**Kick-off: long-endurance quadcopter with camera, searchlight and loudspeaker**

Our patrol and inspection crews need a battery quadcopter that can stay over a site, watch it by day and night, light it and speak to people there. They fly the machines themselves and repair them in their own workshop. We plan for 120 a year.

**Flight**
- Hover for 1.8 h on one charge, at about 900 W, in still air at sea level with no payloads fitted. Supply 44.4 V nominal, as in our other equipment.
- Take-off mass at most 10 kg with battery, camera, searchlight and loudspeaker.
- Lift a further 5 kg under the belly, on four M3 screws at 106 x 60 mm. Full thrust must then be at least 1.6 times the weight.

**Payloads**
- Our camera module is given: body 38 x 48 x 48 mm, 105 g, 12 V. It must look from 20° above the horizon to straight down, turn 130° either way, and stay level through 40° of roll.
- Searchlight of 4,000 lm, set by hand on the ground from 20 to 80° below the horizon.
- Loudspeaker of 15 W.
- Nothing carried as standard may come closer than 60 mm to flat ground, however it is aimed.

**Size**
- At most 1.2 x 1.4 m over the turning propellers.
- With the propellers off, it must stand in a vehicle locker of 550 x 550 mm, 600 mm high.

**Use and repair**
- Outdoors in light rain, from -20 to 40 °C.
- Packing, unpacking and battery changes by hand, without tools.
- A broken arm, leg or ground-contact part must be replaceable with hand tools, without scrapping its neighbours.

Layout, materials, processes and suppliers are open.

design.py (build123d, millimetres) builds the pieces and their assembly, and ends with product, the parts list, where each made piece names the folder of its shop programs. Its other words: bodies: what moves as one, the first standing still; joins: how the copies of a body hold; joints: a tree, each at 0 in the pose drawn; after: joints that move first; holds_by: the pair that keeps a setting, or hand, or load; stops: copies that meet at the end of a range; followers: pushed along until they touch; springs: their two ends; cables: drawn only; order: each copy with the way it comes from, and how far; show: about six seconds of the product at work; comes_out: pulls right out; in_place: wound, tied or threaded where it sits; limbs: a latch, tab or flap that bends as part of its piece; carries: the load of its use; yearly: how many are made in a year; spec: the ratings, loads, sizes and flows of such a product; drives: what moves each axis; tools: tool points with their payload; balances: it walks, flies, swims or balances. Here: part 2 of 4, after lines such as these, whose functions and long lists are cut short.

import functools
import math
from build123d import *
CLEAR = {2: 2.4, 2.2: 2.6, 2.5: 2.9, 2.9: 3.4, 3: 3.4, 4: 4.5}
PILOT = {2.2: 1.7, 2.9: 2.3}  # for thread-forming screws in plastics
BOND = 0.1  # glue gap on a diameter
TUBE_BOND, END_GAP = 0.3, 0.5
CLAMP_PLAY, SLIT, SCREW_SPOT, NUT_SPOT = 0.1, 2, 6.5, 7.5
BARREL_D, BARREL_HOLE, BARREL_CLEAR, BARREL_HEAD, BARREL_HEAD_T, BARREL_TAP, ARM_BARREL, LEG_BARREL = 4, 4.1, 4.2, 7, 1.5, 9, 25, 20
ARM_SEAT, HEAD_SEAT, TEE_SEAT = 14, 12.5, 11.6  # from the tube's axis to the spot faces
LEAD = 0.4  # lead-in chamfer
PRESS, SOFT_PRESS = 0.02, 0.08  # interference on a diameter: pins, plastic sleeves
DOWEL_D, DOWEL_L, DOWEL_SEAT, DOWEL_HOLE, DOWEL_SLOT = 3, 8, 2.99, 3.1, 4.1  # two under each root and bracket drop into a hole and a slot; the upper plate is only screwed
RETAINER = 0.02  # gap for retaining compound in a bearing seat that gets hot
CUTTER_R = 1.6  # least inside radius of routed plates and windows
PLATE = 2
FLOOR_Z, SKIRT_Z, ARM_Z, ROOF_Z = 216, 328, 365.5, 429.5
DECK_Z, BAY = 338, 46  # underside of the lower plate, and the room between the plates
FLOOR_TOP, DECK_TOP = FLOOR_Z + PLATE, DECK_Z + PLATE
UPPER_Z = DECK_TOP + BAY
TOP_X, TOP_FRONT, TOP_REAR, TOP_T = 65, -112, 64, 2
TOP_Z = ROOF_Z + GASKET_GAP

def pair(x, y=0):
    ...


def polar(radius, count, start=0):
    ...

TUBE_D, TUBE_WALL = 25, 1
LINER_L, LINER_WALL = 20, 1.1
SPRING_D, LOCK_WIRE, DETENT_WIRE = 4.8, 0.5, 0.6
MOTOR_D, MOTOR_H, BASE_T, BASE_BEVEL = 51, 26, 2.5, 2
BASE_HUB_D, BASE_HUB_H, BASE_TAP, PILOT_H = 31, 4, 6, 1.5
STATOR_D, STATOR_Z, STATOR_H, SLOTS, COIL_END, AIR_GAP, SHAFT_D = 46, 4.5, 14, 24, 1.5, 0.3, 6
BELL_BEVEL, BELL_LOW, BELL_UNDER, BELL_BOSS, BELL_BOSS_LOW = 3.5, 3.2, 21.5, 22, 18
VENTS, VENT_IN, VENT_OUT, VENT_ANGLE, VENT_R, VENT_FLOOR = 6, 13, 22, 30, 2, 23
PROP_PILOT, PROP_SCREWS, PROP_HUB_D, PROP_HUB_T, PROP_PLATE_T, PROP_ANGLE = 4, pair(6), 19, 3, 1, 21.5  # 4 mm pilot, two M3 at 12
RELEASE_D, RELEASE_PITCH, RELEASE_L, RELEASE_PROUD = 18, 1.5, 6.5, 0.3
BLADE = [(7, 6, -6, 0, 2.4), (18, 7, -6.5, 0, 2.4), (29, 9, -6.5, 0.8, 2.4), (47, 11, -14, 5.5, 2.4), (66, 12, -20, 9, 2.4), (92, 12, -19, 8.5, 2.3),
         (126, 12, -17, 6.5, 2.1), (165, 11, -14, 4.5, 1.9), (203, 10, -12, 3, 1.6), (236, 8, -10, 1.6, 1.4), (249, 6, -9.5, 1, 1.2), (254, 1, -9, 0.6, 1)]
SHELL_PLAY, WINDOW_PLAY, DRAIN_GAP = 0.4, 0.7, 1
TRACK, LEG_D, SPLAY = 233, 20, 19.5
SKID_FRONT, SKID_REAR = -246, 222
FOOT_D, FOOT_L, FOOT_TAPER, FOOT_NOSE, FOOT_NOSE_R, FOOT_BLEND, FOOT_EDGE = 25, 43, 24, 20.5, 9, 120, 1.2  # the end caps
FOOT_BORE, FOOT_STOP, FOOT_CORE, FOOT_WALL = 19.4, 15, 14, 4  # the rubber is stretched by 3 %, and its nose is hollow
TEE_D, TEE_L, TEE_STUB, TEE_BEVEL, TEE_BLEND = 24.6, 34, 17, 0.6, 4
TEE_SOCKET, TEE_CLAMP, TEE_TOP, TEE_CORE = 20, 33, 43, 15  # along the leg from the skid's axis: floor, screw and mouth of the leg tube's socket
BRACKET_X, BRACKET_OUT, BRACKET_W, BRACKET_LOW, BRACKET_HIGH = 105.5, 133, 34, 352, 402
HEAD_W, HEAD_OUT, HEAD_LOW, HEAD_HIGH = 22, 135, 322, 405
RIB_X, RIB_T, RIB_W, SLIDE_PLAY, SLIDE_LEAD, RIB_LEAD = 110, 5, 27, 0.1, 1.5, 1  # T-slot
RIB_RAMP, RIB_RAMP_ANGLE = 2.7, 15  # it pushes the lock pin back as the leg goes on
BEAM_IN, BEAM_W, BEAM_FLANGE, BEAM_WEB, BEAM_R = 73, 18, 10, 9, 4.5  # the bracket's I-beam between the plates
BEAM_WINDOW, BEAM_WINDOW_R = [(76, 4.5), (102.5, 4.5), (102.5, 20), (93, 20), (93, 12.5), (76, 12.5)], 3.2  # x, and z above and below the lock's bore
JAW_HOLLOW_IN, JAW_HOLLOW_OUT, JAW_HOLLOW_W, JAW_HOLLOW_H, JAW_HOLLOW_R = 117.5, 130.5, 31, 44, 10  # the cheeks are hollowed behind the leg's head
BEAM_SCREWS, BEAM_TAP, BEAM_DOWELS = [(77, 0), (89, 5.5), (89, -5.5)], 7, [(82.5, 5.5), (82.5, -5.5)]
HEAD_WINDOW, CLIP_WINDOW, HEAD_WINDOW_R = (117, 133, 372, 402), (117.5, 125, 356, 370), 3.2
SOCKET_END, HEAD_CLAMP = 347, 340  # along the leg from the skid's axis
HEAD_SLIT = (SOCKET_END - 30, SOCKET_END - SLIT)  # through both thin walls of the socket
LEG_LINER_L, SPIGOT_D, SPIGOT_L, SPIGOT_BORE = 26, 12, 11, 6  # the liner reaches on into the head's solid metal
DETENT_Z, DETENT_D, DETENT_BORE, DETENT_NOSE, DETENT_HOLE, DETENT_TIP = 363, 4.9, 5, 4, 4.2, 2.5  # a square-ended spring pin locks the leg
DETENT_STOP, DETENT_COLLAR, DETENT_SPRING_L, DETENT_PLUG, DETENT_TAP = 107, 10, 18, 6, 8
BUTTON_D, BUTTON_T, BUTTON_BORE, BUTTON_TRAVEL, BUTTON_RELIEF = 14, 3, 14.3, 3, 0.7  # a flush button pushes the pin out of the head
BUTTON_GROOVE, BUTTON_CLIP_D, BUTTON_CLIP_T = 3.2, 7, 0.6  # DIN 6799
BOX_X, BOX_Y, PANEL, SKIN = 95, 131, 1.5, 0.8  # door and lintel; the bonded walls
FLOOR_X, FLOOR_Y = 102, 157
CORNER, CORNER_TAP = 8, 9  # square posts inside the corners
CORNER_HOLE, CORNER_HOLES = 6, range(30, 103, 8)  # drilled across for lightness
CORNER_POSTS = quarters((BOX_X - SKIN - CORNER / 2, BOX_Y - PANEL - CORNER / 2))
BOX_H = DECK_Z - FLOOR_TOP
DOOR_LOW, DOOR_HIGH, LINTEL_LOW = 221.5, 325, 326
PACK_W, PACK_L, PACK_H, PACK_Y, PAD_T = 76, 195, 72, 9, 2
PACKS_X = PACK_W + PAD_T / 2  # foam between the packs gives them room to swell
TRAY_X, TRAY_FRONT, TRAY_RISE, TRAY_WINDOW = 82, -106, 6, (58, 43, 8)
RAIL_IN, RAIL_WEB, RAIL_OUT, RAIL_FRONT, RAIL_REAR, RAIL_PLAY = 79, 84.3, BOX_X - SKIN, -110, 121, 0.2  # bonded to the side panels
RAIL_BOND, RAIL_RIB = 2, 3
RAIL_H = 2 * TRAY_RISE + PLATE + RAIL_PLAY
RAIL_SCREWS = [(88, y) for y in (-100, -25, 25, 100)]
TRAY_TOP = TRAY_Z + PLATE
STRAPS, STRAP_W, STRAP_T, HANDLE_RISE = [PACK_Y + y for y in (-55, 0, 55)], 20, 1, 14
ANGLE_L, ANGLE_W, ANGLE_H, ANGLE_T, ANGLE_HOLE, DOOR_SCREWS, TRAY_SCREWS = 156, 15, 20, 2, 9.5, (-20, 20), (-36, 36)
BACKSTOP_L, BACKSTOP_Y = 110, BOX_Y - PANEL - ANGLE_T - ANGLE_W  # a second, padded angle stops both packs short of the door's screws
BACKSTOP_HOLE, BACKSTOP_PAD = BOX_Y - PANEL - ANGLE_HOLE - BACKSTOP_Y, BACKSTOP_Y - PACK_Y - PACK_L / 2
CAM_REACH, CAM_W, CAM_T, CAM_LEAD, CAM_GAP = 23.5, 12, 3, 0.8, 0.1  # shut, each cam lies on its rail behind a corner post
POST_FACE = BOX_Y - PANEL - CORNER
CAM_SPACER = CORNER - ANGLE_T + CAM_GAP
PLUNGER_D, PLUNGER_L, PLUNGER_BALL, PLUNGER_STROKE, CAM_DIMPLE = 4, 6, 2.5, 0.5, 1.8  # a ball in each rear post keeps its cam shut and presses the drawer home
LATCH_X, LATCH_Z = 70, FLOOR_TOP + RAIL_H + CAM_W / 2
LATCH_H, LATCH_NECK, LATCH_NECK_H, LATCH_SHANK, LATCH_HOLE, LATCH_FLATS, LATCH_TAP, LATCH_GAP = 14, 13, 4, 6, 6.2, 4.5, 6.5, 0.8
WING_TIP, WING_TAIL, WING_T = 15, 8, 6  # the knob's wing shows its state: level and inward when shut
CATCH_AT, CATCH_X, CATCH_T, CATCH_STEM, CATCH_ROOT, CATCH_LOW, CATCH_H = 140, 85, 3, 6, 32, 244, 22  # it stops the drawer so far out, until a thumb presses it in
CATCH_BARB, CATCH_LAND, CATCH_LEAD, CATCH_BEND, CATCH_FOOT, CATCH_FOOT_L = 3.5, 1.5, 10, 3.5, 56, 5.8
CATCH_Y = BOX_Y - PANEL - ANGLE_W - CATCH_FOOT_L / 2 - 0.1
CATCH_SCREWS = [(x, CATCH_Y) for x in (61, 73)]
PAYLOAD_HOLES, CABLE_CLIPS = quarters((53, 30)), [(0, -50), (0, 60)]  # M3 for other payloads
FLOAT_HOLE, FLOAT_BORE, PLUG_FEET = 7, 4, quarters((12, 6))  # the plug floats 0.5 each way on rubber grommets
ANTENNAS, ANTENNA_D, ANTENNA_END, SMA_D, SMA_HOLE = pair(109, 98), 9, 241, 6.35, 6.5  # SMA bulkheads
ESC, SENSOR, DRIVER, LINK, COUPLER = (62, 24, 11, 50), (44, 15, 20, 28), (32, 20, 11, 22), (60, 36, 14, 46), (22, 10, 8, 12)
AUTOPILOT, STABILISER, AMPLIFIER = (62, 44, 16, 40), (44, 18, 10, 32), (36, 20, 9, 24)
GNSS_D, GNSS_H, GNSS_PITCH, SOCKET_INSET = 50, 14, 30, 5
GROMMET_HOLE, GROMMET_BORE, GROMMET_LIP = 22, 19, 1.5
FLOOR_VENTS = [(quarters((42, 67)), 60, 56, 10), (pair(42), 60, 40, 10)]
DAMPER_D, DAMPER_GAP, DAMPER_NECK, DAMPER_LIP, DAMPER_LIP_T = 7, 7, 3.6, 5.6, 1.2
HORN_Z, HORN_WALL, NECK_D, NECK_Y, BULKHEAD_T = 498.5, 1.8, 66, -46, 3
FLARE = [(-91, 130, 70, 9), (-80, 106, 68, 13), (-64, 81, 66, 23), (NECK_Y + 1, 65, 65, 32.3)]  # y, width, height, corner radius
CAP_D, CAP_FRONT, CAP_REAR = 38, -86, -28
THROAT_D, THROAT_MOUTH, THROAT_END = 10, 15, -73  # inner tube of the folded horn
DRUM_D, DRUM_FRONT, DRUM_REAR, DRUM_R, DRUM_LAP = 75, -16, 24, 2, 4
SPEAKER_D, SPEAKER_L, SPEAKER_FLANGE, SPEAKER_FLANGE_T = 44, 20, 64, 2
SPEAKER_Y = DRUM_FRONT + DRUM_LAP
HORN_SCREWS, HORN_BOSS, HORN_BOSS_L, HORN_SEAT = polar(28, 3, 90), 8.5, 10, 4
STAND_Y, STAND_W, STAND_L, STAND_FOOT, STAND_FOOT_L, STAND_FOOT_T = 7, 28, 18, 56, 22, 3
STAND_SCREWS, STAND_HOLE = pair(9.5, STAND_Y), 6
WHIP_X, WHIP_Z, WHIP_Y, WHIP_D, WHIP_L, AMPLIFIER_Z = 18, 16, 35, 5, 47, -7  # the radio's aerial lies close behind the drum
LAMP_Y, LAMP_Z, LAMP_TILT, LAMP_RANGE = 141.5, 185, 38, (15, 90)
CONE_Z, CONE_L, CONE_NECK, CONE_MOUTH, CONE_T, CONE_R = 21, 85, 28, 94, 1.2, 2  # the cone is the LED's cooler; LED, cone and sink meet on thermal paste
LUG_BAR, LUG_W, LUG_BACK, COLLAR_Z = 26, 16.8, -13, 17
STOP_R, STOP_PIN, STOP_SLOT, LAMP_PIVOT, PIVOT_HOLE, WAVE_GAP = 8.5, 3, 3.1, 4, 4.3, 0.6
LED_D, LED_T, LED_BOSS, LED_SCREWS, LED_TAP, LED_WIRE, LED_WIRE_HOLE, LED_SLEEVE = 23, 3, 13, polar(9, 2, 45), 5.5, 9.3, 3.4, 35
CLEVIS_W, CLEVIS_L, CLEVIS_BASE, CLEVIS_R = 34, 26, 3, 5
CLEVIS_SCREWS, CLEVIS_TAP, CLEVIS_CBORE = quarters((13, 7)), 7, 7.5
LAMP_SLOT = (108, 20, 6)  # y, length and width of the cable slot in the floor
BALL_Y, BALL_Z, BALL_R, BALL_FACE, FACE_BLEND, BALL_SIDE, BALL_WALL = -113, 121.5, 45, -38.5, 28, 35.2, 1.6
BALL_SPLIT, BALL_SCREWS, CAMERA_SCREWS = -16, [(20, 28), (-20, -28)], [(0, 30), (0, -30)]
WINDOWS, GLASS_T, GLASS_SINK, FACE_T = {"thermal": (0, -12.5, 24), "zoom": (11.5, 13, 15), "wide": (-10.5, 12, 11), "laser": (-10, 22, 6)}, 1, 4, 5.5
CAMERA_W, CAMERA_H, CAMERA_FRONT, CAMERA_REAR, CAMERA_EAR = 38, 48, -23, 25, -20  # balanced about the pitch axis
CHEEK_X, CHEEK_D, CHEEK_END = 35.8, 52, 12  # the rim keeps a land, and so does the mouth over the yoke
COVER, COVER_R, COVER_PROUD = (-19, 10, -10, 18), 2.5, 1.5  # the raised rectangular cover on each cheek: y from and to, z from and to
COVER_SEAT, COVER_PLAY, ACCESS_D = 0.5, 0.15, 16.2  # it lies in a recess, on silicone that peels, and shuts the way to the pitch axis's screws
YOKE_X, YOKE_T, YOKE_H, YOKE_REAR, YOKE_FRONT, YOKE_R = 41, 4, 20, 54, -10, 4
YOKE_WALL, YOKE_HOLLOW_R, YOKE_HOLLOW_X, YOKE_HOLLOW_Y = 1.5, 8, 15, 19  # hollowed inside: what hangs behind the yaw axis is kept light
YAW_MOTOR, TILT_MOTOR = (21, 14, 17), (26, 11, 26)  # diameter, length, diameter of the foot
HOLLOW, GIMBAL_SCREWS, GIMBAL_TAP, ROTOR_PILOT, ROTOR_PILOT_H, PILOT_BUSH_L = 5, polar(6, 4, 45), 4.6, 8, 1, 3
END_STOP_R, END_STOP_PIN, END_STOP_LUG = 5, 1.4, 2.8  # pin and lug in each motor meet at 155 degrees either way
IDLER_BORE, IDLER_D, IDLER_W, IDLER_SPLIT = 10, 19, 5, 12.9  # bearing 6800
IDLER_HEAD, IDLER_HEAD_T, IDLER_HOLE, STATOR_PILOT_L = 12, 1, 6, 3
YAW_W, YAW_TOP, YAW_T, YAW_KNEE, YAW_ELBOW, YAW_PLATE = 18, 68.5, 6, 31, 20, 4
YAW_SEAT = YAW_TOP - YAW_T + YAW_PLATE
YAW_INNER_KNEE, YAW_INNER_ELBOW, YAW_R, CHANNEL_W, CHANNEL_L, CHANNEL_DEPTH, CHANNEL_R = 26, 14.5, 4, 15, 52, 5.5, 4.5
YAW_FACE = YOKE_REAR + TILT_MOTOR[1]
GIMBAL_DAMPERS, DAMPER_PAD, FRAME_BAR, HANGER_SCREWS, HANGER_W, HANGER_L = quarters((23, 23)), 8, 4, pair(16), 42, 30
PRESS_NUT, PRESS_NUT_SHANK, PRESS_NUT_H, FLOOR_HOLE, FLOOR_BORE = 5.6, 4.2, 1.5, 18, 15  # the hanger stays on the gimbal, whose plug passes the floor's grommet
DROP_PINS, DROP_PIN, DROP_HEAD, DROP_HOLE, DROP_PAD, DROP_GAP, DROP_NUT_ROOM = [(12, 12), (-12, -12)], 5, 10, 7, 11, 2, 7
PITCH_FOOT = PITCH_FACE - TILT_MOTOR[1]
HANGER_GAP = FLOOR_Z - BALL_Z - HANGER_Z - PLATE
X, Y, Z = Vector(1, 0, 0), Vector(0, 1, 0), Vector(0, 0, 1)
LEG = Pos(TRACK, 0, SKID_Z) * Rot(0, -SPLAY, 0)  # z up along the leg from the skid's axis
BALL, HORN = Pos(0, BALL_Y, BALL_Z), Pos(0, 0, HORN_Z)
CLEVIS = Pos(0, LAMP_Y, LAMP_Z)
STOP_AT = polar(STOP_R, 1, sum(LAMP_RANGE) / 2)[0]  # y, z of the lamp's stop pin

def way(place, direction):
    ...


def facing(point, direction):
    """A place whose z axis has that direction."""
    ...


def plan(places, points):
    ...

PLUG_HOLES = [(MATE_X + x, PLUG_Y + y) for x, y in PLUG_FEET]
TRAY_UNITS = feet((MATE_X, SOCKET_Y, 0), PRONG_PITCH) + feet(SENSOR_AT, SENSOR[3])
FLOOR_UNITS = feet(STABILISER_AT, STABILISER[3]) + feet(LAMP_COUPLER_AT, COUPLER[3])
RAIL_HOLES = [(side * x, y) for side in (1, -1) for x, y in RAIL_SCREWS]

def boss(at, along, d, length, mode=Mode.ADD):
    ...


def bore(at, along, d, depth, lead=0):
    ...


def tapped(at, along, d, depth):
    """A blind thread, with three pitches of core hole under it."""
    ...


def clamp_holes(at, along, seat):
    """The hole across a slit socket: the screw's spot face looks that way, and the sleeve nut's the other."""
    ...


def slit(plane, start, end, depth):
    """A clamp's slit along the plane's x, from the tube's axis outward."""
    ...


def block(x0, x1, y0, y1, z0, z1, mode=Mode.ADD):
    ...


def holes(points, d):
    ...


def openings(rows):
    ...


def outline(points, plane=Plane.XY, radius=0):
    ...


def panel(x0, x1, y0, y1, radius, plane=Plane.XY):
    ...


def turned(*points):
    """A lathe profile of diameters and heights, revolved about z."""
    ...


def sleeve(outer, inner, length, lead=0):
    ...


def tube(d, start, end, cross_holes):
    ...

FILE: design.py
def vent(outer):
    """One cooling window of the bell, out to that radius."""
    with BuildSketch() as sketch:
        Circle(outer)
        Circle(VENT_IN, mode=Mode.SUBTRACT)
        Polygon((0, 0), *polar(2 * outer, 1, -VENT_ANGLE / 2), *polar(2 * outer, 1, VENT_ANGLE / 2), align=None, mode=Mode.INTERSECT)
        fillet(sketch.vertices(), VENT_R)
    return sketch.sketch


def make_motor_bell():
    """The bought motor's rotor: shaft, magnet ring and vented cap, with the thread for the propeller's hub."""
    ring, seat, rim = STATOR_D + 2 * AIR_GAP, MOTOR_H - RELEASE_L, MOTOR_H - RELEASE_PROUD
    with BuildPart() as part:
        turned((0, -PILOT_H), (SHAFT_D, -PILOT_H), (SHAFT_D, BELL_BOSS_LOW), (BELL_BOSS, BELL_BOSS_LOW), (BELL_BOSS, BELL_UNDER), (ring, BELL_UNDER), (ring, BELL_LOW), (MOTOR_D, BELL_LOW),
               (MOTOR_D, MOTOR_H - BELL_BEVEL), (MOTOR_D - 2 * BELL_BEVEL, MOTOR_H), (BELL_BOSS, MOTOR_H), (BELL_BOSS, rim), (RELEASE_D, rim), (RELEASE_D, seat), (0, seat))
        for k in range(VENTS):
            place = Pos(0, 0, MOTOR_H) * Rot(0, 0, (k + 0.5) * 360 / VENTS)
            extrude(vent(VENT_OUT).moved(place), MOTOR_H - BELL_UNDER, dir=-Z, mode=Mode.SUBTRACT)
            extrude(vent(MOTOR_D / 2 + VENT_R).moved(place), MOTOR_H - VENT_FLOOR, dir=-Z, mode=Mode.SUBTRACT)
    return part.part


def make_release_hub():
    """z from the face that the propeller lies on."""
    pilot, top = PROP_PILOT - 0.04, PROP_HUB_T + PROP_PLATE_T
    with BuildPart() as part:
        turned((0, -RELEASE_L), (RELEASE_D - 2 * LEAD, -RELEASE_L), (RELEASE_D, LEAD - RELEASE_L), (RELEASE_D, 0), (pilot, 0), (pilot, top - LEAD), (pilot - 2 * LEAD, top), (0, top))
        for x, y in PROP_SCREWS:
            bore((x, y, 0), -Z, 3, RELEASE_L)
    return part.part


def aerofoil(radius, lead, trail, droop, thick, hand):
    nose, tail = Vector(radius, hand * lead, PROP_HUB_T / 2), Vector(radius, hand * trail, PROP_HUB_T / 2 - droop)
    camber = droop / 8
    upper = [(0.1, 0.36, 0.4), (0.35, 0.5, 1), (0.65, 0.38, 0.9), (0.92, 0.18, 0.3)]  # along the chord, thickness, camber
    points = [nose, *(nose + (tail - nose) * f + Z * (t * thick + c * camber) for f, t, c in upper), tail, *(nose + (tail - nose) * f + Z * (c * camber - t * thick) for f, t, c in reversed(upper))]
    return Face(Wire([Edge.make_spline(points, periodic=True, parameters=list(range(len(points) + 1)))]))


def propeller(hand):
    with BuildPart() as blade:
        loft([aerofoil(*row, hand) for row in BLADE])
    with BuildPart() as part:
        boss((0, 0, 0), Z, PROP_HUB_D, PROP_HUB_T)
        with PolarLocations(0, 2):
            add(blade.part)
        bore((0, 0, 0), Z, PROP_PILOT, PROP_HUB_T)
        for x, y in PROP_SCREWS:
            bore((x, y, 0), Z, 3.1, PROP_HUB_T)
    return part.part


def make_propeller_plate():
    with BuildPart() as part:
        with BuildSketch():
            Circle(PROP_HUB_D / 2)
            holes([(0, 0)], PROP_PILOT + 0.2)
            holes(PROP_SCREWS, CLEAR[3])
        extrude(amount=PROP_PLATE_T)
    return part.part


# ---------------------------------------------------------------- legs
def beam_section():
    """The I-section of the leg bracket, in y and z."""
    with BuildSketch() as sketch:
        with Locations((0, DECK_TOP + BAY / 2)):
            Rectangle(BEAM_W, BAY)
            with Locations(*pair(BEAM_WEB / 2 + BEAM_W / 2)):
                RectangleRounded(BEAM_W, BAY - 2 * BEAM_FLANGE, BEAM_R, mode=Mode.SUBTRACT)
    return sketch.sketch


BEAM_THREADS = [(DECK_TOP, Z, BEAM_SCREWS), (UPPER_Z, -Z, BEAM_SCREWS + BEAM_DOWELS)]


def make_leg_bracket():
    slot, groove = HEAD_W / 2 + SLIDE_PLAY, RIB_W / 2 + SLIDE_PLAY
    with BuildPart() as part:
        block(BRACKET_X, BRACKET_OUT, -BRACKET_W / 2, BRACKET_W / 2, BRACKET_LOW, BRACKET_HIGH)
        mouth = [(slot + SLIDE_LEAD, BRACKET_LOW), (slot, BRACKET_LOW + SLIDE_LEAD), (slot, BRACKET_HIGH)]
        extrude(outline(mouth + [(-y, z) for y, z in reversed(mouth)], Plane.YZ.offset(RIB_X)), BRACKET_OUT - RIB_X, dir=X, mode=Mode.SUBTRACT)
        block(RIB_X, RIB_X + RIB_T, -groove, groove, BRACKET_LOW, BRACKET_HIGH, Mode.SUBTRACT)
        with BuildSketch(Plane.YZ.offset(RIB_X)):  # the pressed button's tip slides down here
            SlotCenterPoint((0, BRACKET_LOW), (0, DETENT_Z), DETENT_BORE)
        extrude(amount=-BUTTON_RELIEF, mode=Mode.SUBTRACT)
        extrude(Plane.YZ.offset(BEAM_IN) * beam_section(), BRACKET_X - BEAM_IN, dir=X)
        for side in (1, -1):
            extrude(outline([(x, DETENT_Z + side * z) for x, z in BEAM_WINDOW], Plane.XZ, BEAM_WINDOW_R), BEAM_W / 2, both=True, mode=Mode.SUBTRACT)
        with BuildSketch(Plane.YZ.offset(JAW_HOLLOW_IN)), Locations((0, (BRACKET_LOW + BRACKET_HIGH) / 2)):
            RectangleRounded(JAW_HOLLOW_W, JAW_HOLLOW_H, JAW_HOLLOW_R)
        extrude(amount=JAW_HOLLOW_OUT - JAW_HOLLOW_IN, mode=Mode.SUBTRACT)
        bore((BEAM_IN, 0, DETENT_Z), X, DETENT_BORE, DETENT_STOP - BEAM_IN)
        bore((BEAM_IN, 0, DETENT_Z), X, DETENT_HOLE, RIB_X - BEAM_IN)
        bore((BEAM_IN, 0, DETENT_Z), X, 6, DETENT_TAP)
        for z, along, points in BEAM_THREADS:
            for x, y in points:
                tapped((x, y, z), along, 3, BEAM_TAP)
        for x, y in BEAM_DOWELS:
            bore((x, y, DECK_TOP), Z, DOWEL_SEAT, BEAM_TAP)
    return part.part


def make_leg_head():
    back, face, half = RIB_X + SLIDE_PLAY / 2, RIB_X + RIB_T - SLIDE_PLAY / 2, HEAD_W / 2
    ramp = BRACKET_HIGH - RIB_RAMP / math.tan(math.radians(RIB_RAMP_ANGLE))
    with BuildPart() as part:
        block(back, face, -RIB_W / 2, RIB_W / 2, BRACKET_LOW, BRACKET_HIGH)
        chamfer(part.edges().filter_by(Axis.X).group_by(Axis.Z)[-1], RIB_LEAD)
        for lead in ([(back, ramp), (back + RIB_RAMP, BRACKET_HIGH), (back, BRACKET_HIGH)], [(face, BRACKET_HIGH - SLIDE_LEAD), (face, BRACKET_HIGH), (face - SLIDE_LEAD, BRACKET_HIGH)]):
            extrude(outline(lead, Plane.XZ), RIB_W, both=True, mode=Mode.SUBTRACT)
        block(face - SLIDE_LEAD, face, -half, half, BRACKET_LOW, BRACKET_HIGH)
        block(face, HEAD_OUT, -half, half, BRACKET_LOW, HEAD_HIGH)
        chamfer(part.edges().filter_by(Axis.X).group_by(Axis.Z)[-1], SLIDE_LEAD)
        block(BRACKET_X + 0.3, HEAD_OUT, -half, half, HEAD_LOW, BRACKET_LOW)  # its shoulder carries the aircraft
        for window in (HEAD_WINDOW, CLIP_WINDOW):
            extrude(panel(*window, HEAD_WINDOW_R, Plane.XZ), half, both=True, mode=Mode.SUBTRACT)
        bore((back, 0, DETENT_Z), X, DETENT_HOLE, HEAD_OUT - back)
        bore((HEAD_OUT, 0, DETENT_Z), -X, BUTTON_BORE, BUTTON_T + BUTTON_TRAVEL, LEAD)
        with Locations(LEG):
            bore((0, 0, SOCKET_END), -Z, LEG_D + CLAMP_PLAY, 40)
            bore((0, 0, SOCKET_END), Z, SPIGOT_D, SPIGOT_L + END_GAP)
            clamp_holes((0, 0, HEAD_CLAMP), -X, HEAD_SEAT)
        for side in (1, -1):
            slit(Plane(LEG.position, x_dir=way(LEG, Z), z_dir=Y * side), *HEAD_SLIT, HEAD_W)
    return part.part


def make_detent_pin():
    tip = RIB_X + DETENT_TIP - DETENT_STOP
    with BuildPart() as part:
        turned((0, -DETENT_COLLAR), (DETENT_D, -DETENT_COLLAR), (DETENT_D, 0), (DETENT_NOSE, 0), (DETENT_NOSE, tip - LEAD), (DETENT_NOSE - 2 * LEAD, tip), (0, tip))
    return part.part


BUTTON_TIP, BUTTON_CLIP_X = RIB_X + DETENT_TIP + SLIDE_PLAY, CLIP_WINDOW[1] - BUTTON_CLIP_T


def make_leg_button():
    """z is the distance from the aircraft's middle."""
    under, groove = HEAD_OUT - BUTTON_T, (BUTTON_CLIP_X - 0.05, BUTTON_CLIP_X + BUTTON_CLIP_T)
    with BuildPart() as part:
        turned((0, BUTTON_TIP), (DETENT_NOSE - 2 * LEAD, BUTTON_TIP), (DETENT_NOSE, BUTTON_TIP + LEAD), (DETENT_NOSE, groove[0]), (BUTTON_GROOVE, groove[0]), (BUTTON_GROOVE, groove[1]),
               (DETENT_NOSE, groove[1]), (DETENT_NOSE, under), (BUTTON_D, under), (BUTTON_D, HEAD_OUT), (0, HEAD_OUT))
    return part.part


def make_detent_spring():
    return sleeve(SPRING_D, SPRING_D - 2 * DETENT_WIRE, DETENT_SPRING_L)


LEG_HOLES, SKID_HOLES = [(TEE_CLAMP, BARREL_CLEAR), (HEAD_CLAMP, BARREL_CLEAR)], [(0, BARREL_CLEAR)]


def make_leg_tube():
    return tube(LEG_D, TEE_SOCKET + END_GAP, SOCKET_END - END_GAP, LEG_HOLES)


def make_leg_liner():
    outer, spigot, end = LEG_D - 2 * TUBE_WALL - TUBE_BOND, SPIGOT_D - 2 * CLAMP_PLAY, SOCKET_END - END_GAP - HEAD_CLAMP
    inner, start, floor, top = outer - 2 * LINER_WALL, end - LEG_LINER_L, end / 2, end + SPIGOT_L
    with BuildPart() as part:
        turned((inner, start), (outer - 2 * LEAD, start), (outer, start + LEAD), (outer, end), (spigot, end), (spigot, top - LEAD), (spigot - 2 * LEAD, top), (SPIGOT_BORE, top), (SPIGOT_BORE, floor), (inner, floor))
        bore((0, -LEG_D, 0), Y, BARREL_CLEAR, 2 * LEG_D)
    return part.part


def make_skid_tube():
    return tube(LEG_D, SKID_FRONT + FOOT_STOP, SKID_REAR - FOOT_STOP, SKID_HOLES)


def make_tee():
    with BuildPart() as part:
        Cylinder(TEE_D / 2, TEE_L, rotation=(90, 0, -90))
        chamfer(part.edges().filter_by(GeomType.CIRCLE), TEE_BEVEL)
        boss((0, 0, 0), Z, LEG_D, TEE_STUB)
        fillet(part.edges().filter_by(lambda edge: edge.geom_type not in (GeomType.LINE, GeomType.CIRCLE)), TEE_BLEND)
        turned((0, TEE_STUB), (TEE_D - 2 * TEE_BEVEL, TEE_STUB), (TEE_D, TEE_STUB + TEE_BEVEL), (TEE_D, TEE_TOP - TEE_BEVEL), (TEE_D - 2 * TEE_BEVEL, TEE_TOP), (0, TEE_TOP))
        for side in (1, -1):
            bore((0, side * TEE_L / 2, 0), Y * -side, LEG_D + CLAMP_PLAY, TEE_L, LEAD)
        bore((0, 0, 0), Z, TEE_CORE, TEE_TOP)
        bore((0, 0, TEE_TOP), -Z, LEG_D + CLAMP_PLAY, TEE_TOP - TEE_SOCKET, LEAD)
        slit(Plane((0, 0, 0), x_dir=Y), -TEE_L / 2, TEE_L / 2, -TEE_D)
        clamp_holes((0, 0, 0), -X, TEE_SEAT)
        slit(Plane((0, 0, 0), x_dir=Z, z_dir=Y), TEE_SOCKET + SLIT, TEE_TOP, TEE_D)
        clamp_holes((0, 0, TEE_CLAMP), -X, TEE_SEAT)
    return part.part


def make_skid_cap():
    """z from its tip."""
    outer, inner, core = FOOT_D / 2, FOOT_BORE / 2, FOOT_CORE / 2
    blends = {(FOOT_NOSE / 2, 0): FOOT_NOSE_R, (outer, FOOT_TAPER): FOOT_BLEND, (outer, FOOT_L): FOOT_EDGE, (core, FOOT_WALL): FOOT_NOSE_R - FOOT_WALL}
    with BuildPart() as part:
        with BuildSketch(Plane.XZ) as section:
            Polygon((0, 0), (FOOT_NOSE / 2, 0), (outer, FOOT_TAPER), (outer, FOOT_L), (inner + LEAD, FOOT_L), (inner, FOOT_L - LEAD), (inner, FOOT_STOP), (core, FOOT_STOP), (core, FOOT_WALL), (0, FOOT_WALL), align=None)
            for corner, radius in blends.items():
                fillet(section.vertices().sort_by_distance(corner)[0], radius)
        revolve(axis=Axis.Z)
    return part.part


# ---------------------------------------------------------------- battery box
def flat(width, height, thickness, *drilled):
    """A panel that stands on its x axis, with holes as (points, diameter)."""
    with BuildPart() as part:
        with BuildSketch():
            Rectangle(width, height, align=(Align.CENTER, Align.MIN))
            for points, d in drilled:
                holes(points, d)
        extrude(amount=thickness)
    return part.part


def make_side_panel():
    return flat(2 * (BOX_Y - PANEL), BOX_H, SKIN)


def make_front_panel():
    return flat(2 * BOX_X, BOX_H, SKIN)


def make_lintel():
    return flat(2 * BOX_X, DECK_Z - LINTEL_LOW, PANEL)


def make_door():
    return flat(2 * BOX_X, DOOR_HIGH - DOOR_LOW, PANEL, ([(x, TRAY_TOP + ANGLE_HOLE - DOOR_LOW) for x in DOOR_SCREWS], CLEAR[3]), (pair(LATCH_X, LATCH_Z - DOOR_LOW), LATCH_HOLE + 0.3),
                (pair(CORNER_POSTS[0][0], LATCH_Z - DOOR_LOW), PLUNGER_D + 0.5))  # the plungers are set through these, against the shut cams


def make_corner_post():
    with BuildPart() as part:
        Box(CORNER, CORNER, BOX_H, align=(Align.CENTER, Align.CENTER, Align.MIN))
        tapped((0, 0, 0), Z, 3, CORNER_TAP)
        tapped((0, 0, BOX_H), -Z, 3, CORNER_TAP)
        bore((0, -CORNER / 2, LATCH_Z - FLOOR_TOP), Y, PLUNGER_D, CORNER)
        for z in CORNER_HOLES:
            bore((-CORNER / 2, 0, z), X, CORNER_HOLE, CORNER)
    return part.part


def make_floor_plate():
    with BuildPart() as part:
        with BuildSketch():
            RectangleRounded(2 * FLOOR_X, 2 * FLOOR_Y, 1)
            openings(FLOOR_VENTS)
            holes(CORNER_POSTS + RAIL_HOLES + FLOOR_UNITS + PAYLOAD_HOLES + plan([CLEVIS], CLEVIS_SCREWS) + plan([BALL], HANGER_SCREWS), CLEAR[3])
            holes(PLUG_HOLES, FLOAT_HOLE)
            holes([(0, BALL_Y)], FLOOR_HOLE)
            with Locations((0, LAMP_SLOT[0])):
                SlotOverall(*LAMP_SLOT[1:], rotation=90, mode=Mode.SUBTRACT)
        extrude(amount=PLATE)
    return part.part


def make_rail():
    """The same upside down, so one piece serves both sides."""
    groove = PLATE / 2 + RAIL_PLAY / 2
    with BuildPart() as part:
        block(RAIL_IN, RAIL_OUT - RAIL_BOND, RAIL_FRONT, RAIL_REAR, -RAIL_H / 2, RAIL_H / 2)
        mouth = [(TRAY_FRONT - 2, -groove), (RAIL_REAR - 8, -groove), (RAIL_REAR, -groove - 2), (RAIL_REAR, groove + 2), (RAIL_REAR - 8, groove), (TRAY_FRONT - 2, groove)]
        extrude(outline(mouth, Plane.YZ.offset(RAIL_IN)), TRAY_X + RAIL_PLAY - RAIL_IN, dir=X, mode=Mode.SUBTRACT)
        for (x, y), (_, next_y) in zip(RAIL_SCREWS, RAIL_SCREWS[1:]):  # a driver passes here to the frame's screws
            extrude(panel(RAIL_WEB, RAIL_OUT + 5, y + 7, next_y - 7, 3), RAIL_H, both=True, mode=Mode.SUBTRACT)
        for x, y in RAIL_SCREWS:
            block(RAIL_OUT - RAIL_BOND, RAIL_OUT, y - RAIL_RIB / 2, y + RAIL_RIB / 2, -RAIL_H / 2, RAIL_H / 2)
            bore((x, y, -RAIL_H / 2), Z, PILOT[2.9], RAIL_H)
    return part.part

def make_tray():
    with BuildPart() as part:
        with BuildSketch():
            add(panel(-TRAY_X, TRAY_X, TRAY_FRONT, BOX_Y - PANEL, 1))
            with Locations(*[(x, y) for y in STRAPS for x, _ in pair(PACKS_X + 10)]):  # notches for the straps
                RectangleRounded(20, STRAP_W + 4, CUTTER_R, mode=Mode.SUBTRACT)
            with Locations(*[(x, y) for y in STRAPS for x, _ in pair(PACK_W / 2)]):
                RectangleRounded(*TRAY_WINDOW, mode=Mode.SUBTRACT)
            holes([(x, BOX_Y - PANEL - ANGLE_HOLE) for x in TRAY_SCREWS] + TRAY_UNITS + CATCH_SCREWS, CLEAR[3])
        extrude(amount=PLATE)
    return part.part


def make_pad():
    return flat(2 * PACKS_X, PACK_L, PAD_T)


def make_divider():
    return flat(PACK_L, PACK_H, PAD_T)


def make_buffer():
    return flat(2 * PACKS_X, SENSOR[2], PAD_T)


def make_stop_pad():
    return flat(BACKSTOP_L, ANGLE_H, BACKSTOP_PAD)


def angle_section():
    return outline([(0, 0), (ANGLE_W, 0), (ANGLE_W, ANGLE_T), (ANGLE_T, ANGLE_T), (ANGLE_T, ANGLE_H), (0, ANGLE_H)], Plane.YZ)


def make_pack_stop():
    """Its foot lies on the door angle's, under the same two nuts, and butts against that angle's back."""
    with BuildPart() as part:
        extrude(angle_section(), BACKSTOP_L / 2, both=True)
        for x in TRAY_SCREWS:
            bore((x, BACKSTOP_HOLE, 0), Z, CLEAR[3], ANGLE_T)
    return part.part


def make_door_angle():
    with BuildPart() as part:
        extrude(angle_section(), ANGLE_L / 2, both=True)
        for x in TRAY_SCREWS:
            bore((x, ANGLE_HOLE, 0), Z, CLEAR[3], ANGLE_T)
        for x in DOOR_SCREWS:
            bore((x, 0, ANGLE_HOLE), Y, CLEAR[3], ANGLE_T)
        for x in (LATCH_X, -LATCH_X):
            bore((x, 0, LATCH_Z - TRAY_TOP), Y, LATCH_HOLE, ANGLE_T)
    return part.part


CATCH_BARB_Y = POST_FACE - CATCH_AT
CATCH_TIP = CATCH_BARB_Y - CATCH_LAND - CATCH_LEAD


def make_drawer_catch():
    """A spring arm beside the pack; its barb meets the corner post, and a pull only stretches it."""
    front, rear, stem, arm, barb = CATCH_Y - CATCH_FOOT_L / 2, CATCH_Y + CATCH_FOOT_L / 2, CATCH_X - CATCH_STEM, CATCH_X - CATCH_T, CATCH_X + CATCH_BARB
    with BuildPart() as part:
        block(CATCH_FOOT, RAIL_IN - 0.5, front, rear, TRAY_TOP, CATCH_LOW + CATCH_H)
        extrude(outline([(CATCH_X, rear), (CATCH_FOOT, rear), (CATCH_FOOT, front), (stem, front), (stem, CATCH_ROOT + CATCH_LEAD), (arm, CATCH_ROOT), (arm, CATCH_TIP), (CATCH_X, CATCH_TIP),
                         (barb, CATCH_BARB_Y - CATCH_LAND), (barb, CATCH_BARB_Y), (CATCH_X, CATCH_BARB_Y)], Plane.XY.offset(CATCH_LOW)), CATCH_H, dir=Z)
        for x, y in CATCH_SCREWS:
            bore((x, y, TRAY_TOP), Z, PILOT[2.9], 9)
    return part.part


LATCH_SHOULDER = -LATCH_GAP - PANEL - ANGLE_T - CAM_SPACER


def make_latch_knob():
    end = LATCH_SHOULDER - CAM_T + 0.3
    with BuildPart() as part:
        turned((0, end), (LATCH_SHANK, end), (LATCH_SHANK, 0), (LATCH_NECK, 0), (LATCH_NECK, LATCH_NECK_H), (0, LATCH_NECK_H))
        with BuildSketch(Plane.XY.offset(LATCH_NECK_H)):
            with Locations((0, (WING_TAIL - WING_TIP) / 2)):
                SlotOverall(WING_TIP + WING_TAIL, WING_T, rotation=90)
        extrude(amount=LATCH_H - LATCH_NECK_H)
        for side in (1, -1):
            block(side * LATCH_FLATS / 2, side * LATCH_SHANK, -LATCH_SHANK, LATCH_SHANK, end, LATCH_SHOULDER, Mode.SUBTRACT)
        tapped((0, 0, end), Z, 3, LATCH_TAP)
    return part.part


def make_latch_cam():
    with BuildPart() as part:
        with BuildSketch() as eye:
            Circle(LATCH_SHANK / 2 + 0.1)
            Rectangle(LATCH_FLATS + 0.2, CAM_W, mode=Mode.INTERSECT)
        with BuildSketch():
            with Locations((0, (CAM_REACH - CAM_W / 2) / 2)):
                SlotOverall(CAM_REACH + CAM_W / 2, CAM_W, rotation=90)
        extrude(amount=CAM_T)
        chamfer(part.edges().group_by(Axis.Z)[-1], CAM_LEAD)  # it draws the drawer in, and rides over the ball
        extrude(eye.sketch, CAM_T, mode=Mode.SUBTRACT)
        bore((0, CORNER_POSTS[0][0] - LATCH_X, 0), Z, CAM_DIMPLE, CAM_T)
    return part.part


def make_latch_spacer():
    return sleeve(CAM_W, LATCH_HOLE, CAM_SPACER)


# ---------------------------------------------------------------- loudspeaker
def flare(wall):
    with BuildPart() as part:
        for y, width, height, radius in FLARE:
            with BuildSketch(Plane.XZ.offset(-y)):
                RectangleRounded(width - 2.8 * wall * (y < NECK_Y) - 2 * wall * (y >= NECK_Y), height - 2 * wall, radius - wall)
        loft()
    return part.part


def make_horn():
    with BuildPart() as part:
        add(flare(0))
        boss((0, NECK_Y, 0), Y, NECK_D, SPEAKER_Y - NECK_Y)
        add(flare(HORN_WALL), mode=Mode.SUBTRACT)
        bore((0, NECK_Y, 0), Y, NECK_D - 2 * HORN_WALL - 2, SPEAKER_Y - BULKHEAD_T - NECK_Y)
        # the sound runs out through the throat, back inside the cap, and out through the flare
        boss((0, CAP_FRONT, 0), Y, CAP_D, CAP_REAR - CAP_FRONT)
        fillet(part.edges().filter_by(GeomType.CIRCLE).filter_by(lambda edge: abs(edge.radius - CAP_D / 2) < 0.01).sort_by(Axis.Y)[0], 1.2)
        bore((0, CAP_REAR, 0), -Y, CAP_D - 2 * HORN_WALL, CAP_REAR - CAP_FRONT - HORN_WALL)
        boss((0, THROAT_END, 0), Y, THROAT_MOUTH + 2 * HORN_WALL, SPEAKER_Y - THROAT_END)
        for k in range(3):
            with Locations(Rot(0, 120 * k, 0)):
                block(-HORN_WALL / 2, HORN_WALL / 2, NECK_Y, SPEAKER_Y - 1, THROAT_MOUTH / 2, CAP_D / 2 - 0.5)
        with Locations(facing((0, SPEAKER_Y, 0), -Y)):
            Cone(THROAT_D / 2, THROAT_MOUTH / 2, SPEAKER_Y - THROAT_END, align=(Align.CENTER, Align.CENTER, Align.MIN), mode=Mode.SUBTRACT)
        for x, z in HORN_SCREWS:
            boss((x, SPEAKER_Y, z), -Y, HORN_BOSS - 1.5, HORN_BOSS_L)
            bore((x, SPEAKER_Y, z), -Y, PILOT[2.9], HORN_BOSS_L - 1.5)
    return part.part


def make_drum():
    foot, clamp = TOP_Z + TOP_T - HORN_Z, SPEAKER_Y + SPEAKER_FLANGE_T
    with BuildPart() as part:
        boss((0, DRUM_FRONT, 0), Y, DRUM_D, DRUM_REAR - DRUM_FRONT)
        fillet(part.edges().filter_by(GeomType.CIRCLE), DRUM_R)
        extrude(panel(-STAND_W / 2, STAND_W / 2, STAND_Y - STAND_L / 2, STAND_Y + STAND_L / 2, 1, Plane.XY.offset(foot)), -foot)
        extrude(panel(-STAND_FOOT / 2, STAND_FOOT / 2, STAND_Y - STAND_FOOT_L / 2, STAND_Y + STAND_FOOT_L / 2, 1, Plane.XY.offset(foot)), STAND_FOOT_T)
        bore((0, DRUM_FRONT, 0), Y, NECK_D + SHELL_PLAY, DRUM_LAP, LEAD)
        bore((0, SPEAKER_Y, 0), Y, DRUM_D - 2 * HORN_WALL, DRUM_REAR - PLATE - SPEAKER_Y)
        for x, z in HORN_SCREWS:  # tubes that press the driver on the horn
            boss((x, clamp, z), Y, HORN_BOSS, DRUM_REAR - clamp)
            bore((x, clamp, z), Y, CLEAR[2.9], HORN_SEAT)
            bore((x, clamp + HORN_SEAT, z), Y, 6, DRUM_REAR - clamp)
        bore((0, STAND_Y, foot), Z, STAND_HOLE, -foot)
        bore((0, STAND_Y, foot), Z, STAND_HOLE + 4.6, GROMMET_LIP + 0.5)  # room for the grommet
        for x, y in STAND_SCREWS:
            bore((x, y, foot), Z, PILOT[2.9], 12)
        bore((WHIP_X, DRUM_REAR, WHIP_Z), -Y, SMA_HOLE, PLATE)
        for x, z in pair(AMPLIFIER[3] / 2, AMPLIFIER_Z):
            bore((x, DRUM_REAR, z), -Y, CLEAR[3], PLATE)
    return part.part


# ---------------------------------------------------------------- searchlight
def cone_section(wall):
    """Half of the reflector's outside, or of its inside."""
    slope = math.atan2((CONE_MOUTH - CONE_NECK) / 2, CONE_L)
    inset = wall / math.cos(slope)
    with BuildSketch(Plane.XZ) as sketch:
        rim = (CONE_MOUTH / 2 - wall * math.cos(slope), CONE_L + wall * math.sin(slope))
        Polygon((0, wall), (CONE_NECK / 2 - inset + wall * math.tan(slope), wall), rim, (rim[0] - CONE_T * math.cos(slope), rim[1] + CONE_T * math.sin(slope)), (0, CONE_L + 1), align=None)
        fillet(sketch.vertices().group_by(Axis.Y)[0].sort_by(Axis.X)[-1], CONE_R + CONE_T - wall)
    return sketch.sketch


def make_reflector():
    with BuildPart() as part:
        revolve(cone_section(0), Axis.Z)
        revolve(cone_section(CONE_T), Axis.Z, mode=Mode.SUBTRACT)
        bore((0, 0, 0), Z, LED_BOSS + 0.2, CONE_T)
        for x, y in LED_SCREWS:
            bore((x, y, 0), Z, CLEAR[2.5], CONE_T)
        bore((0, LED_WIRE, 0), Z, LED_WIRE_HOLE, CONE_T)
    return part.part


def stop_slot():
    """The arc in the lamp's lug, in y and z, whose ends limit the tilt."""
    sweep_angle = LAMP_RANGE[1] - LAMP_RANGE[0]
    with BuildSketch() as sketch:
        SlotArc(Edge.make_circle(STOP_R, start_angle=270 - sweep_angle / 2, end_angle=270 + sweep_angle / 2), STOP_SLOT)
    return sketch.sketch


def make_lamp_sink():
    with BuildPart() as part:
        turned((0, LUG_BACK), (LUG_BAR - 2, LUG_BACK), (LUG_BAR, LUG_BACK + 1), (LUG_BAR, COLLAR_Z), (CONE_NECK, COLLAR_Z), (CONE_NECK, CONE_Z), (LED_BOSS, CONE_Z), (LED_BOSS, CONE_Z + CONE_T), (0, CONE_Z + CONE_T))
        for side in (1, -1):
            block(side * LUG_W / 2, side * CONE_NECK, -CONE_NECK, CONE_NECK, LUG_BACK, COLLAR_Z, Mode.SUBTRACT)
        bore((-LUG_W / 2, 0, 0), X, PIVOT_HOLE, LUG_W)
        extrude(Plane.YZ * stop_slot(), LUG_W / 2, both=True, mode=Mode.SUBTRACT)
        bore((0, LED_WIRE, CONE_Z), -Z, LED_WIRE_HOLE, CONE_Z - LUG_BACK)
        for x, y in LED_SCREWS:
            tapped((x, y, CONE_Z), -Z, 2.5, LED_TAP)
    return part.part


def make_lamp_bracket():
    half, gap, top = CLEVIS_W / 2, LUG_W / 2 + WAVE_GAP, FLOOR_Z - LAMP_Z
    with BuildPart() as part:
        block(-half, half, -CLEVIS_L / 2, CLEVIS_L / 2, -CLEVIS_L / 2, top)
        fillet(part.edges().filter_by(Axis.X).group_by(Axis.Z)[0], CLEVIS_R)
        block(-gap, gap, -CLEVIS_L, CLEVIS_L, -CLEVIS_L, top - CLEVIS_BASE, Mode.SUBTRACT)
        bore((-half, 0, 0), X, LAMP_PIVOT, half)
        bore((half, 0, 0), -X, PIVOT_HOLE, half)
        bore((half, 0, 0), -X, CLEVIS_CBORE, LAMP_PIVOT)
        bore((half, *STOP_AT), -X, STOP_PIN - PRESS, CLEVIS_W, LEAD)
        for x, y in CLEVIS_SCREWS:
            tapped((x, y, top), -Z, 3, CLEVIS_TAP)
    return part.part


# ---------------------------------------------------------------- gimbal
def spider():
    """Four diagonal arms out to the dampers."""
    with BuildSketch() as sketch:
        for turn in (45, -45):
            SlotCenterToCenter(2 * math.hypot(*GIMBAL_DAMPERS[0]), DAMPER_PAD, rotation=turn)
    return sketch.sketch


def make_hanger():
    with BuildPart() as part:
        with BuildSketch():
            add(spider())
            RectangleRounded(HANGER_W, HANGER_L, 3)
            holes(GIMBAL_DAMPERS, DAMPER_NECK)
            holes(HANGER_SCREWS, PRESS_NUT_SHANK)
            holes(DROP_PINS, CLEAR[3])
            holes([(0, 0)], HOLLOW)
        extrude(amount=PLATE)
    return part.part


def make_hanger_spacer():
    with BuildPart() as part:
        with BuildSketch():
            RectangleRounded(HANGER_W, HANGER_L, 3)
            holes(HANGER_SCREWS, CLEAR[3])
            holes([(0, 0)], FLOOR_HOLE + 5)  # room for the grommet
            holes(DROP_PINS, DROP_NUT_ROOM)
        extrude(amount=HANGER_GAP)
    return part.part


def make_cradle():
    side = 2 * GIMBAL_DAMPERS[0][0]
    with BuildPart() as part:
        with BuildSketch() as frame:
            Rectangle(side + FRAME_BAR, side + FRAME_BAR)
            Rectangle(side - FRAME_BAR, side - FRAME_BAR, mode=Mode.SUBTRACT)
            add(spider())
            Circle(YAW_MOTOR[2] / 2)
            with Locations(*DROP_PINS):
                Circle(DROP_PAD / 2)
            fillet([corner for window in frame.face().inner_wires() for corner in window.vertices()], CUTTER_R)
            holes(GIMBAL_DAMPERS, DAMPER_NECK)
            holes(DROP_PINS, DROP_HOLE)
            holes(GIMBAL_SCREWS, CLEAR[2])
            holes([(0, 0)], HOLLOW)
        extrude(amount=PLATE)
    return part.part


def yaw_profile():
    """The yaw arm from the side, in y and z."""
    half, back = YAW_W / 2, YAW_FACE + YAW_PLATE
    knees = [(YAW_KNEE, YAW_TOP), (back, YAW_ELBOW), (YAW_FACE, YAW_INNER_ELBOW), (YAW_INNER_KNEE, YAW_TOP - YAW_T)]
    with BuildSketch() as sketch:
        Polygon((-half, YAW_TOP), (-half, YAW_TOP - YAW_T), knees[3], knees[2], (YAW_FACE, -half), (back, -half), knees[1], knees[0], align=None)
        fillet([v for v in sketch.vertices() if any(math.dist((v.X, v.Y), knee) < 0.01 for knee in knees)], YAW_R)
    return sketch.sketch


SLANT = Vector(0, YAW_FACE - YAW_INNER_KNEE, YAW_INNER_ELBOW - YAW_TOP + YAW_T)
CHANNEL = Plane(Vector(0, YAW_INNER_KNEE, YAW_TOP - YAW_T) + SLANT / 2, x_dir=X, z_dir=X.cross(SLANT) * -1)  # on the slant's front face


def make_yaw_arm():
    half = YAW_W / 2
    with BuildPart() as part:
        extrude(Plane.YZ * yaw_profile(), half, both=True)
        for side in (1, -1):
            block(0, side * half, -half, 0, YAW_TOP - YAW_T, YAW_TOP, Mode.SUBTRACT)
            block(0, side * half, YAW_FACE, YAW_FACE + YAW_PLATE, -half, 0, Mode.SUBTRACT)
        boss((0, 0, YAW_SEAT), -Z, YAW_MOTOR[0], YAW_PLATE)
        bore((0, 0, YAW_SEAT), Z, YAW_MOTOR[0] + 1, YAW_TOP - YAW_SEAT)
        boss((0, YAW_FACE, 0), Y, YAW_W, YAW_PLATE)
        extrude(panel(-CHANNEL_W / 2, CHANNEL_W / 2, -CHANNEL_L / 2, CHANNEL_L / 2, CHANNEL_R, CHANNEL), -CHANNEL_DEPTH, mode=Mode.SUBTRACT)
        bore((0, 0, YAW_SEAT), -Z, ROTOR_PILOT, YAW_PLATE, 0.3)
        for a, b in GIMBAL_SCREWS:
            bore((a, b, YAW_SEAT), -Z, CLEAR[2], YAW_PLATE)
            bore((a, YAW_FACE, b), Y, CLEAR[2], YAW_PLATE)
    return part.part


def yoke_plan():
    with BuildSketch() as sketch:
        add(panel(-YOKE_X, YOKE_X, YOKE_FRONT, YOKE_REAR, 1))
        add(panel(YOKE_T - YOKE_X, YOKE_X - YOKE_T, 2 * YOKE_FRONT, YOKE_REAR - YOKE_T, YOKE_R), mode=Mode.SUBTRACT)
    return sketch.sketch


def yoke_hollow(side):
    """The middle line of the hollow in one corner."""
    x, y = YOKE_X - YOKE_WALL - YOKE_HOLLOW_R, YOKE_REAR - YOKE_WALL - YOKE_HOLLOW_R
    return [(side * x, YOKE_HOLLOW_Y), (side * x, y), (side * YOKE_HOLLOW_X, y)]


def make_yoke():
    with BuildPart() as part:
        extrude(yoke_plan(), YOKE_H / 2, both=True)
        with BuildSketch():
            for side in (1, -1):
                start, corner, end = (Vector(point) for point in yoke_hollow(side))
                for point in (start, end):
                    SlotCenterPoint((point + corner) / 2, point, 2 * YOKE_HOLLOW_R)
        extrude(amount=YOKE_H / 2 - YOKE_WALL, both=True, mode=Mode.SUBTRACT)
        bore((0, YOKE_REAR, 0), -Y, ROTOR_PILOT, YOKE_T, 0.3)
        bore((-YOKE_X, 0, 0), X, IDLER_BORE, YOKE_T, 0.3)  # in line with the pitch motor's pilot
        bore((YOKE_X, 0, 0), -X, ROTOR_PILOT, YOKE_T)
        for a, b in GIMBAL_SCREWS:
            bore((a, YOKE_REAR, b), -Y, CLEAR[2], YOKE_T)
            bore((YOKE_X, a, b), -X, CLEAR[2], YOKE_T)
    return part.part


def cover_patch(under, play):
    """A rectangular patch of spherical shell, from that radius outward."""
    edges = [edge + play * inward for edge, inward in zip(COVER, (1, -1, 1, -1))]
    with BuildPart() as part:
        Sphere(BALL_R + COVER_PROUD, rotation=(0, 0, 180))
        extrude(panel(*edges, COVER_R - play, Plane.YZ), 2 * BALL_R, mode=Mode.INTERSECT)
        Sphere(under, rotation=(0, 0, 180), mode=Mode.SUBTRACT)
    return part.part


def make_left_cover():
    return cover_patch(BALL_R - COVER_SEAT + BOND / 2, COVER_PLAY)


def make_right_cover():
    with BuildPart() as part:
        add(make_left_cover())
        mirror(about=Plane.YZ, mode=Mode.REPLACE)
    return part.part


def make_left_cheek():
    """The dome that is bonded on the yoke's arm."""
    half = YOKE_H / 2 + BOND
    with BuildPart() as part:
        Sphere(BALL_R, rotation=(0, 0, 180))
        boss((CHEEK_X, 0, 0), X, CHEEK_D, BALL_R, Mode.INTERSECT)
        add(cover_patch(BALL_R - COVER_SEAT, 0), mode=Mode.SUBTRACT)
        block(CHEEK_X, YOKE_X, YOKE_FRONT - BOND, BALL_R, -half, half, Mode.SUBTRACT)
        block(CHEEK_X, BALL_R, CHEEK_END, BALL_R, -half, half, Mode.SUBTRACT)
        bore((CHEEK_X, 0, 0), X, TILT_MOTOR[0] + 1, YOKE_X - YOKE_T + 0.3 - CHEEK_X)
        bore((YOKE_X, 0, 0), X, ACCESS_D, BALL_R - YOKE_X)
    return part.part


def make_right_cheek():
    with BuildPart() as part:
        add(make_left_cheek())
        mirror(about=Plane.YZ, mode=Mode.REPLACE)
    return part.part


@functools.cache
def ball_body(wall):
    """The ball's outside, whose face runs smoothly into the sphere, or the room in it."""
    face = BALL_FACE + FACE_T * bool(wall)
    with BuildPart() as part:
        with BuildSketch() as section:
            Circle(BALL_R - wall)
            Polygon((0, face), (2 * BALL_R, face), (2 * BALL_R, 2 * BALL_R), (0, 2 * BALL_R), align=None, mode=Mode.INTERSECT)
            if not wall:
                fillet(section.vertices().group_by(Axis.Y)[0].sort_by(Axis.X)[-1], FACE_BLEND)
        revolve(axis=Axis.Y)
        block(wall - BALL_SIDE, BALL_SIDE - wall, -BALL_R, BALL_R + 1, -BALL_R - 1, BALL_R + 1, Mode.INTERSECT)
    return part.part


def make_ball_rear():
    with BuildPart() as bosses:
        boss((PITCH_FOOT - PLATE, 0, 0), X, TILT_MOTOR[0] + 4, BALL_SIDE)
        boss((IDLER_W + PANEL - BALL_SIDE, 0, 0), -X, IDLER_D + 4, BALL_SIDE)
        for x, z in BALL_SCREWS:
            boss((x, BALL_SPLIT, z), Y, 7.5, 2 * BALL_R)
    with BuildPart() as room:
        add(ball_body(BALL_WALL))
        add(bosses.part, mode=Mode.SUBTRACT)
    with BuildPart() as part:
        add(ball_body(0))
        add(room.part, mode=Mode.SUBTRACT)
        block(-BALL_R, BALL_R, -BALL_R, BALL_SPLIT, -BALL_R, BALL_R, Mode.SUBTRACT)
        bore((BALL_SIDE, 0, 0), -X, TILT_MOTOR[0] + 1, BALL_SIDE - PITCH_FOOT - STATOR_PILOT_L, LEAD)
        bore((PITCH_FOOT, 0, 0), X, TILT_MOTOR[2] + BOND / 2, STATOR_PILOT_L)
        bore((PITCH_FOOT, 0, 0), -X, HOLLOW + 2, PLATE)
        bore((-BALL_SIDE, 0, 0), X, IDLER_D + BOND, IDLER_W, LEAD)
        bore((-BALL_SIDE, 0, 0), X, IDLER_D - 2, IDLER_W + PANEL)
        for a, b in GIMBAL_SCREWS:
            bore((PITCH_FOOT, a, b), -X, CLEAR[2], PLATE)
        for x, z in BALL_SCREWS:
            bore((x, BALL_SPLIT, z), Y, CLEAR[2.2], 3)
            bore((x, BALL_SPLIT + 3, z), Y, 4.8, 2 * BALL_R)
    return part.part


def make_ball_front():
    with BuildPart() as bosses:
        for x, z in BALL_SCREWS:
            boss((x, BALL_SPLIT, z), -Y, 6, BALL_R)
        for x, z in CAMERA_SCREWS:
            boss((x, CAMERA_EAR, z), -Y, 6, BALL_R)
    with BuildPart() as room:
        add(ball_body(BALL_WALL))
        add(bosses.part, mode=Mode.SUBTRACT)
    with BuildPart() as part:
        add(ball_body(0))
        add(room.part, mode=Mode.SUBTRACT)
        block(-BALL_R, BALL_R, BALL_SPLIT, BALL_R + 1, -BALL_R - 1, BALL_R + 1, Mode.SUBTRACT)
        for x, z, d in WINDOWS.values():
            bore((x, BALL_FACE, z), Y, d + 2 * BOND, GLASS_SINK)
            bore((x, BALL_FACE, z), Y, d - 2, FACE_T)
        for x, z in BALL_SCREWS:
            bore((x, BALL_SPLIT, z), -Y, PILOT[2.2], 8)
        for x, z in CAMERA_SCREWS:
            bore((x, CAMERA_EAR, z), -Y, PILOT[2.2], 7)
    return part.part


def make_idler_stub():
    """It goes in last, from outside, and has no shoulder for the bearing: the ring is bonded wherever the pitch motor sets it."""
    shank, length = IDLER_BORE - RETAINER, YOKE_X - BALL_SIDE + IDLER_W + 0.5
    with BuildPart() as part:
        turned((IDLER_HOLE, -IDLER_HEAD_T), (IDLER_HEAD, -IDLER_HEAD_T), (IDLER_HEAD, 0), (shank, 0), (shank, length - LEAD), (shank - 2 * LEAD, length), (IDLER_HOLE, length))
    return part.part


# ---------------------------------------------------------------- bought units
def gimbal_case(d, length, foot):
    top = length - GIMBAL_TAP - 0.3
    with BuildPart() as part:
        boss((0, 0, 0), Z, foot, 4)
        boss((0, 0, 0), Z, d - 4, top)
        with BuildSketch(Plane.XY.offset(top)):  # the end stop's track and lug
            Circle(END_STOP_R + END_STOP_PIN / 2 + 0.1)
            Circle(END_STOP_R - END_STOP_PIN / 2 - 0.1, mode=Mode.SUBTRACT)
            holes([(-END_STOP_R, 0)], END_STOP_LUG)
        extrude(amount=-1, mode=Mode.SUBTRACT)
        bore((0, 0, 0), Z, HOLLOW + 2.05, top)
        block(-1, 1, 0, d, 0, 3, Mode.SUBTRACT)  # cable slot
        for x, y in GIMBAL_SCREWS:
            bore((x, y, 0), Z, 2, GIMBAL_TAP)
    return part.part


def gimbal_rotor(d, length):
    pilot, under, top = ROTOR_PILOT - RETAINER, length - GIMBAL_TAP, length + ROTOR_PILOT_H
    with BuildPart() as part:
        turned((HOLLOW, 3.2), (HOLLOW + 2, 3.2), (HOLLOW + 2, under), (d - 3.4, under), (d - 3.4, 4.3), (d, 4.3), (d, length), (pilot, length), (pilot, top - 0.3), (pilot - 0.6, top), (HOLLOW, top))
        boss((END_STOP_R, 0, under), -Z, END_STOP_PIN, 1.2)
        block(-1, 1, 0, d, length - 3, top, Mode.SUBTRACT)  # cable slot
        for x, y in GIMBAL_SCREWS:
            bore((x, y, length), -Z, 2, GIMBAL_TAP)
    return part.part


def make_camera():
    with BuildPart() as part:
        extrude(panel(-CAMERA_W / 2, CAMERA_W / 2, -CAMERA_H / 2, CAMERA_H / 2, 6, Plane.XZ.offset(-CAMERA_FRONT)), CAMERA_REAR - CAMERA_FRONT, dir=Y)
        for x, z, d in WINDOWS.values():
            boss((x, CAMERA_FRONT + 1, z), -Y, d - 2, CAMERA_FRONT - BALL_FACE - FACE_T + 0.5)
        block(-4, 4, CAMERA_EAR, CAMERA_EAR + PANEL, -CAMERA_SCREWS[0][1] - 3, CAMERA_SCREWS[0][1] + 3)
        for x, z in CAMERA_SCREWS:
            bore((x, CAMERA_EAR, z), Y, CLEAR[2.2], PANEL)
    return part.part


def glass(name):
    with BuildPart() as part:
        boss((0, 0, 0), Z, WINDOWS[name][2], GLASS_T)
    return part.part


def unit(length, width, height, pitch, fins=0):
    """A cased electronic unit: two M3 threads underneath, and a keyed socket on top at each end."""
    with BuildPart() as part:
        extrude(panel(-length / 2, length / 2, -width / 2, width / 2, 2), height)
        for k in range(fins):
            y = (k - (fins - 1) / 2) * width / (fins + 1)
            block(10 - length / 2, length / 2 - 10, y - 0.9, y + 0.9, height - 2.5, height, Mode.SUBTRACT)
        for side in (1, -1):
            x = side * (length / 2 - SOCKET_INSET)
            extrude(outline([(x - 2, 2.5 - width / 2), (x + 2, 2.5 - width / 2), (x + 2, width / 2 - 4), (x + 0.5, width / 2 - 2.5), (x - 2, width / 2 - 2.5)], Plane.XY.offset(height)), 1, dir=-Z, mode=Mode.SUBTRACT)
        for x, y in pair(pitch / 2):
            bore((x, y, 0), Z, 3, 5)
    return part.part
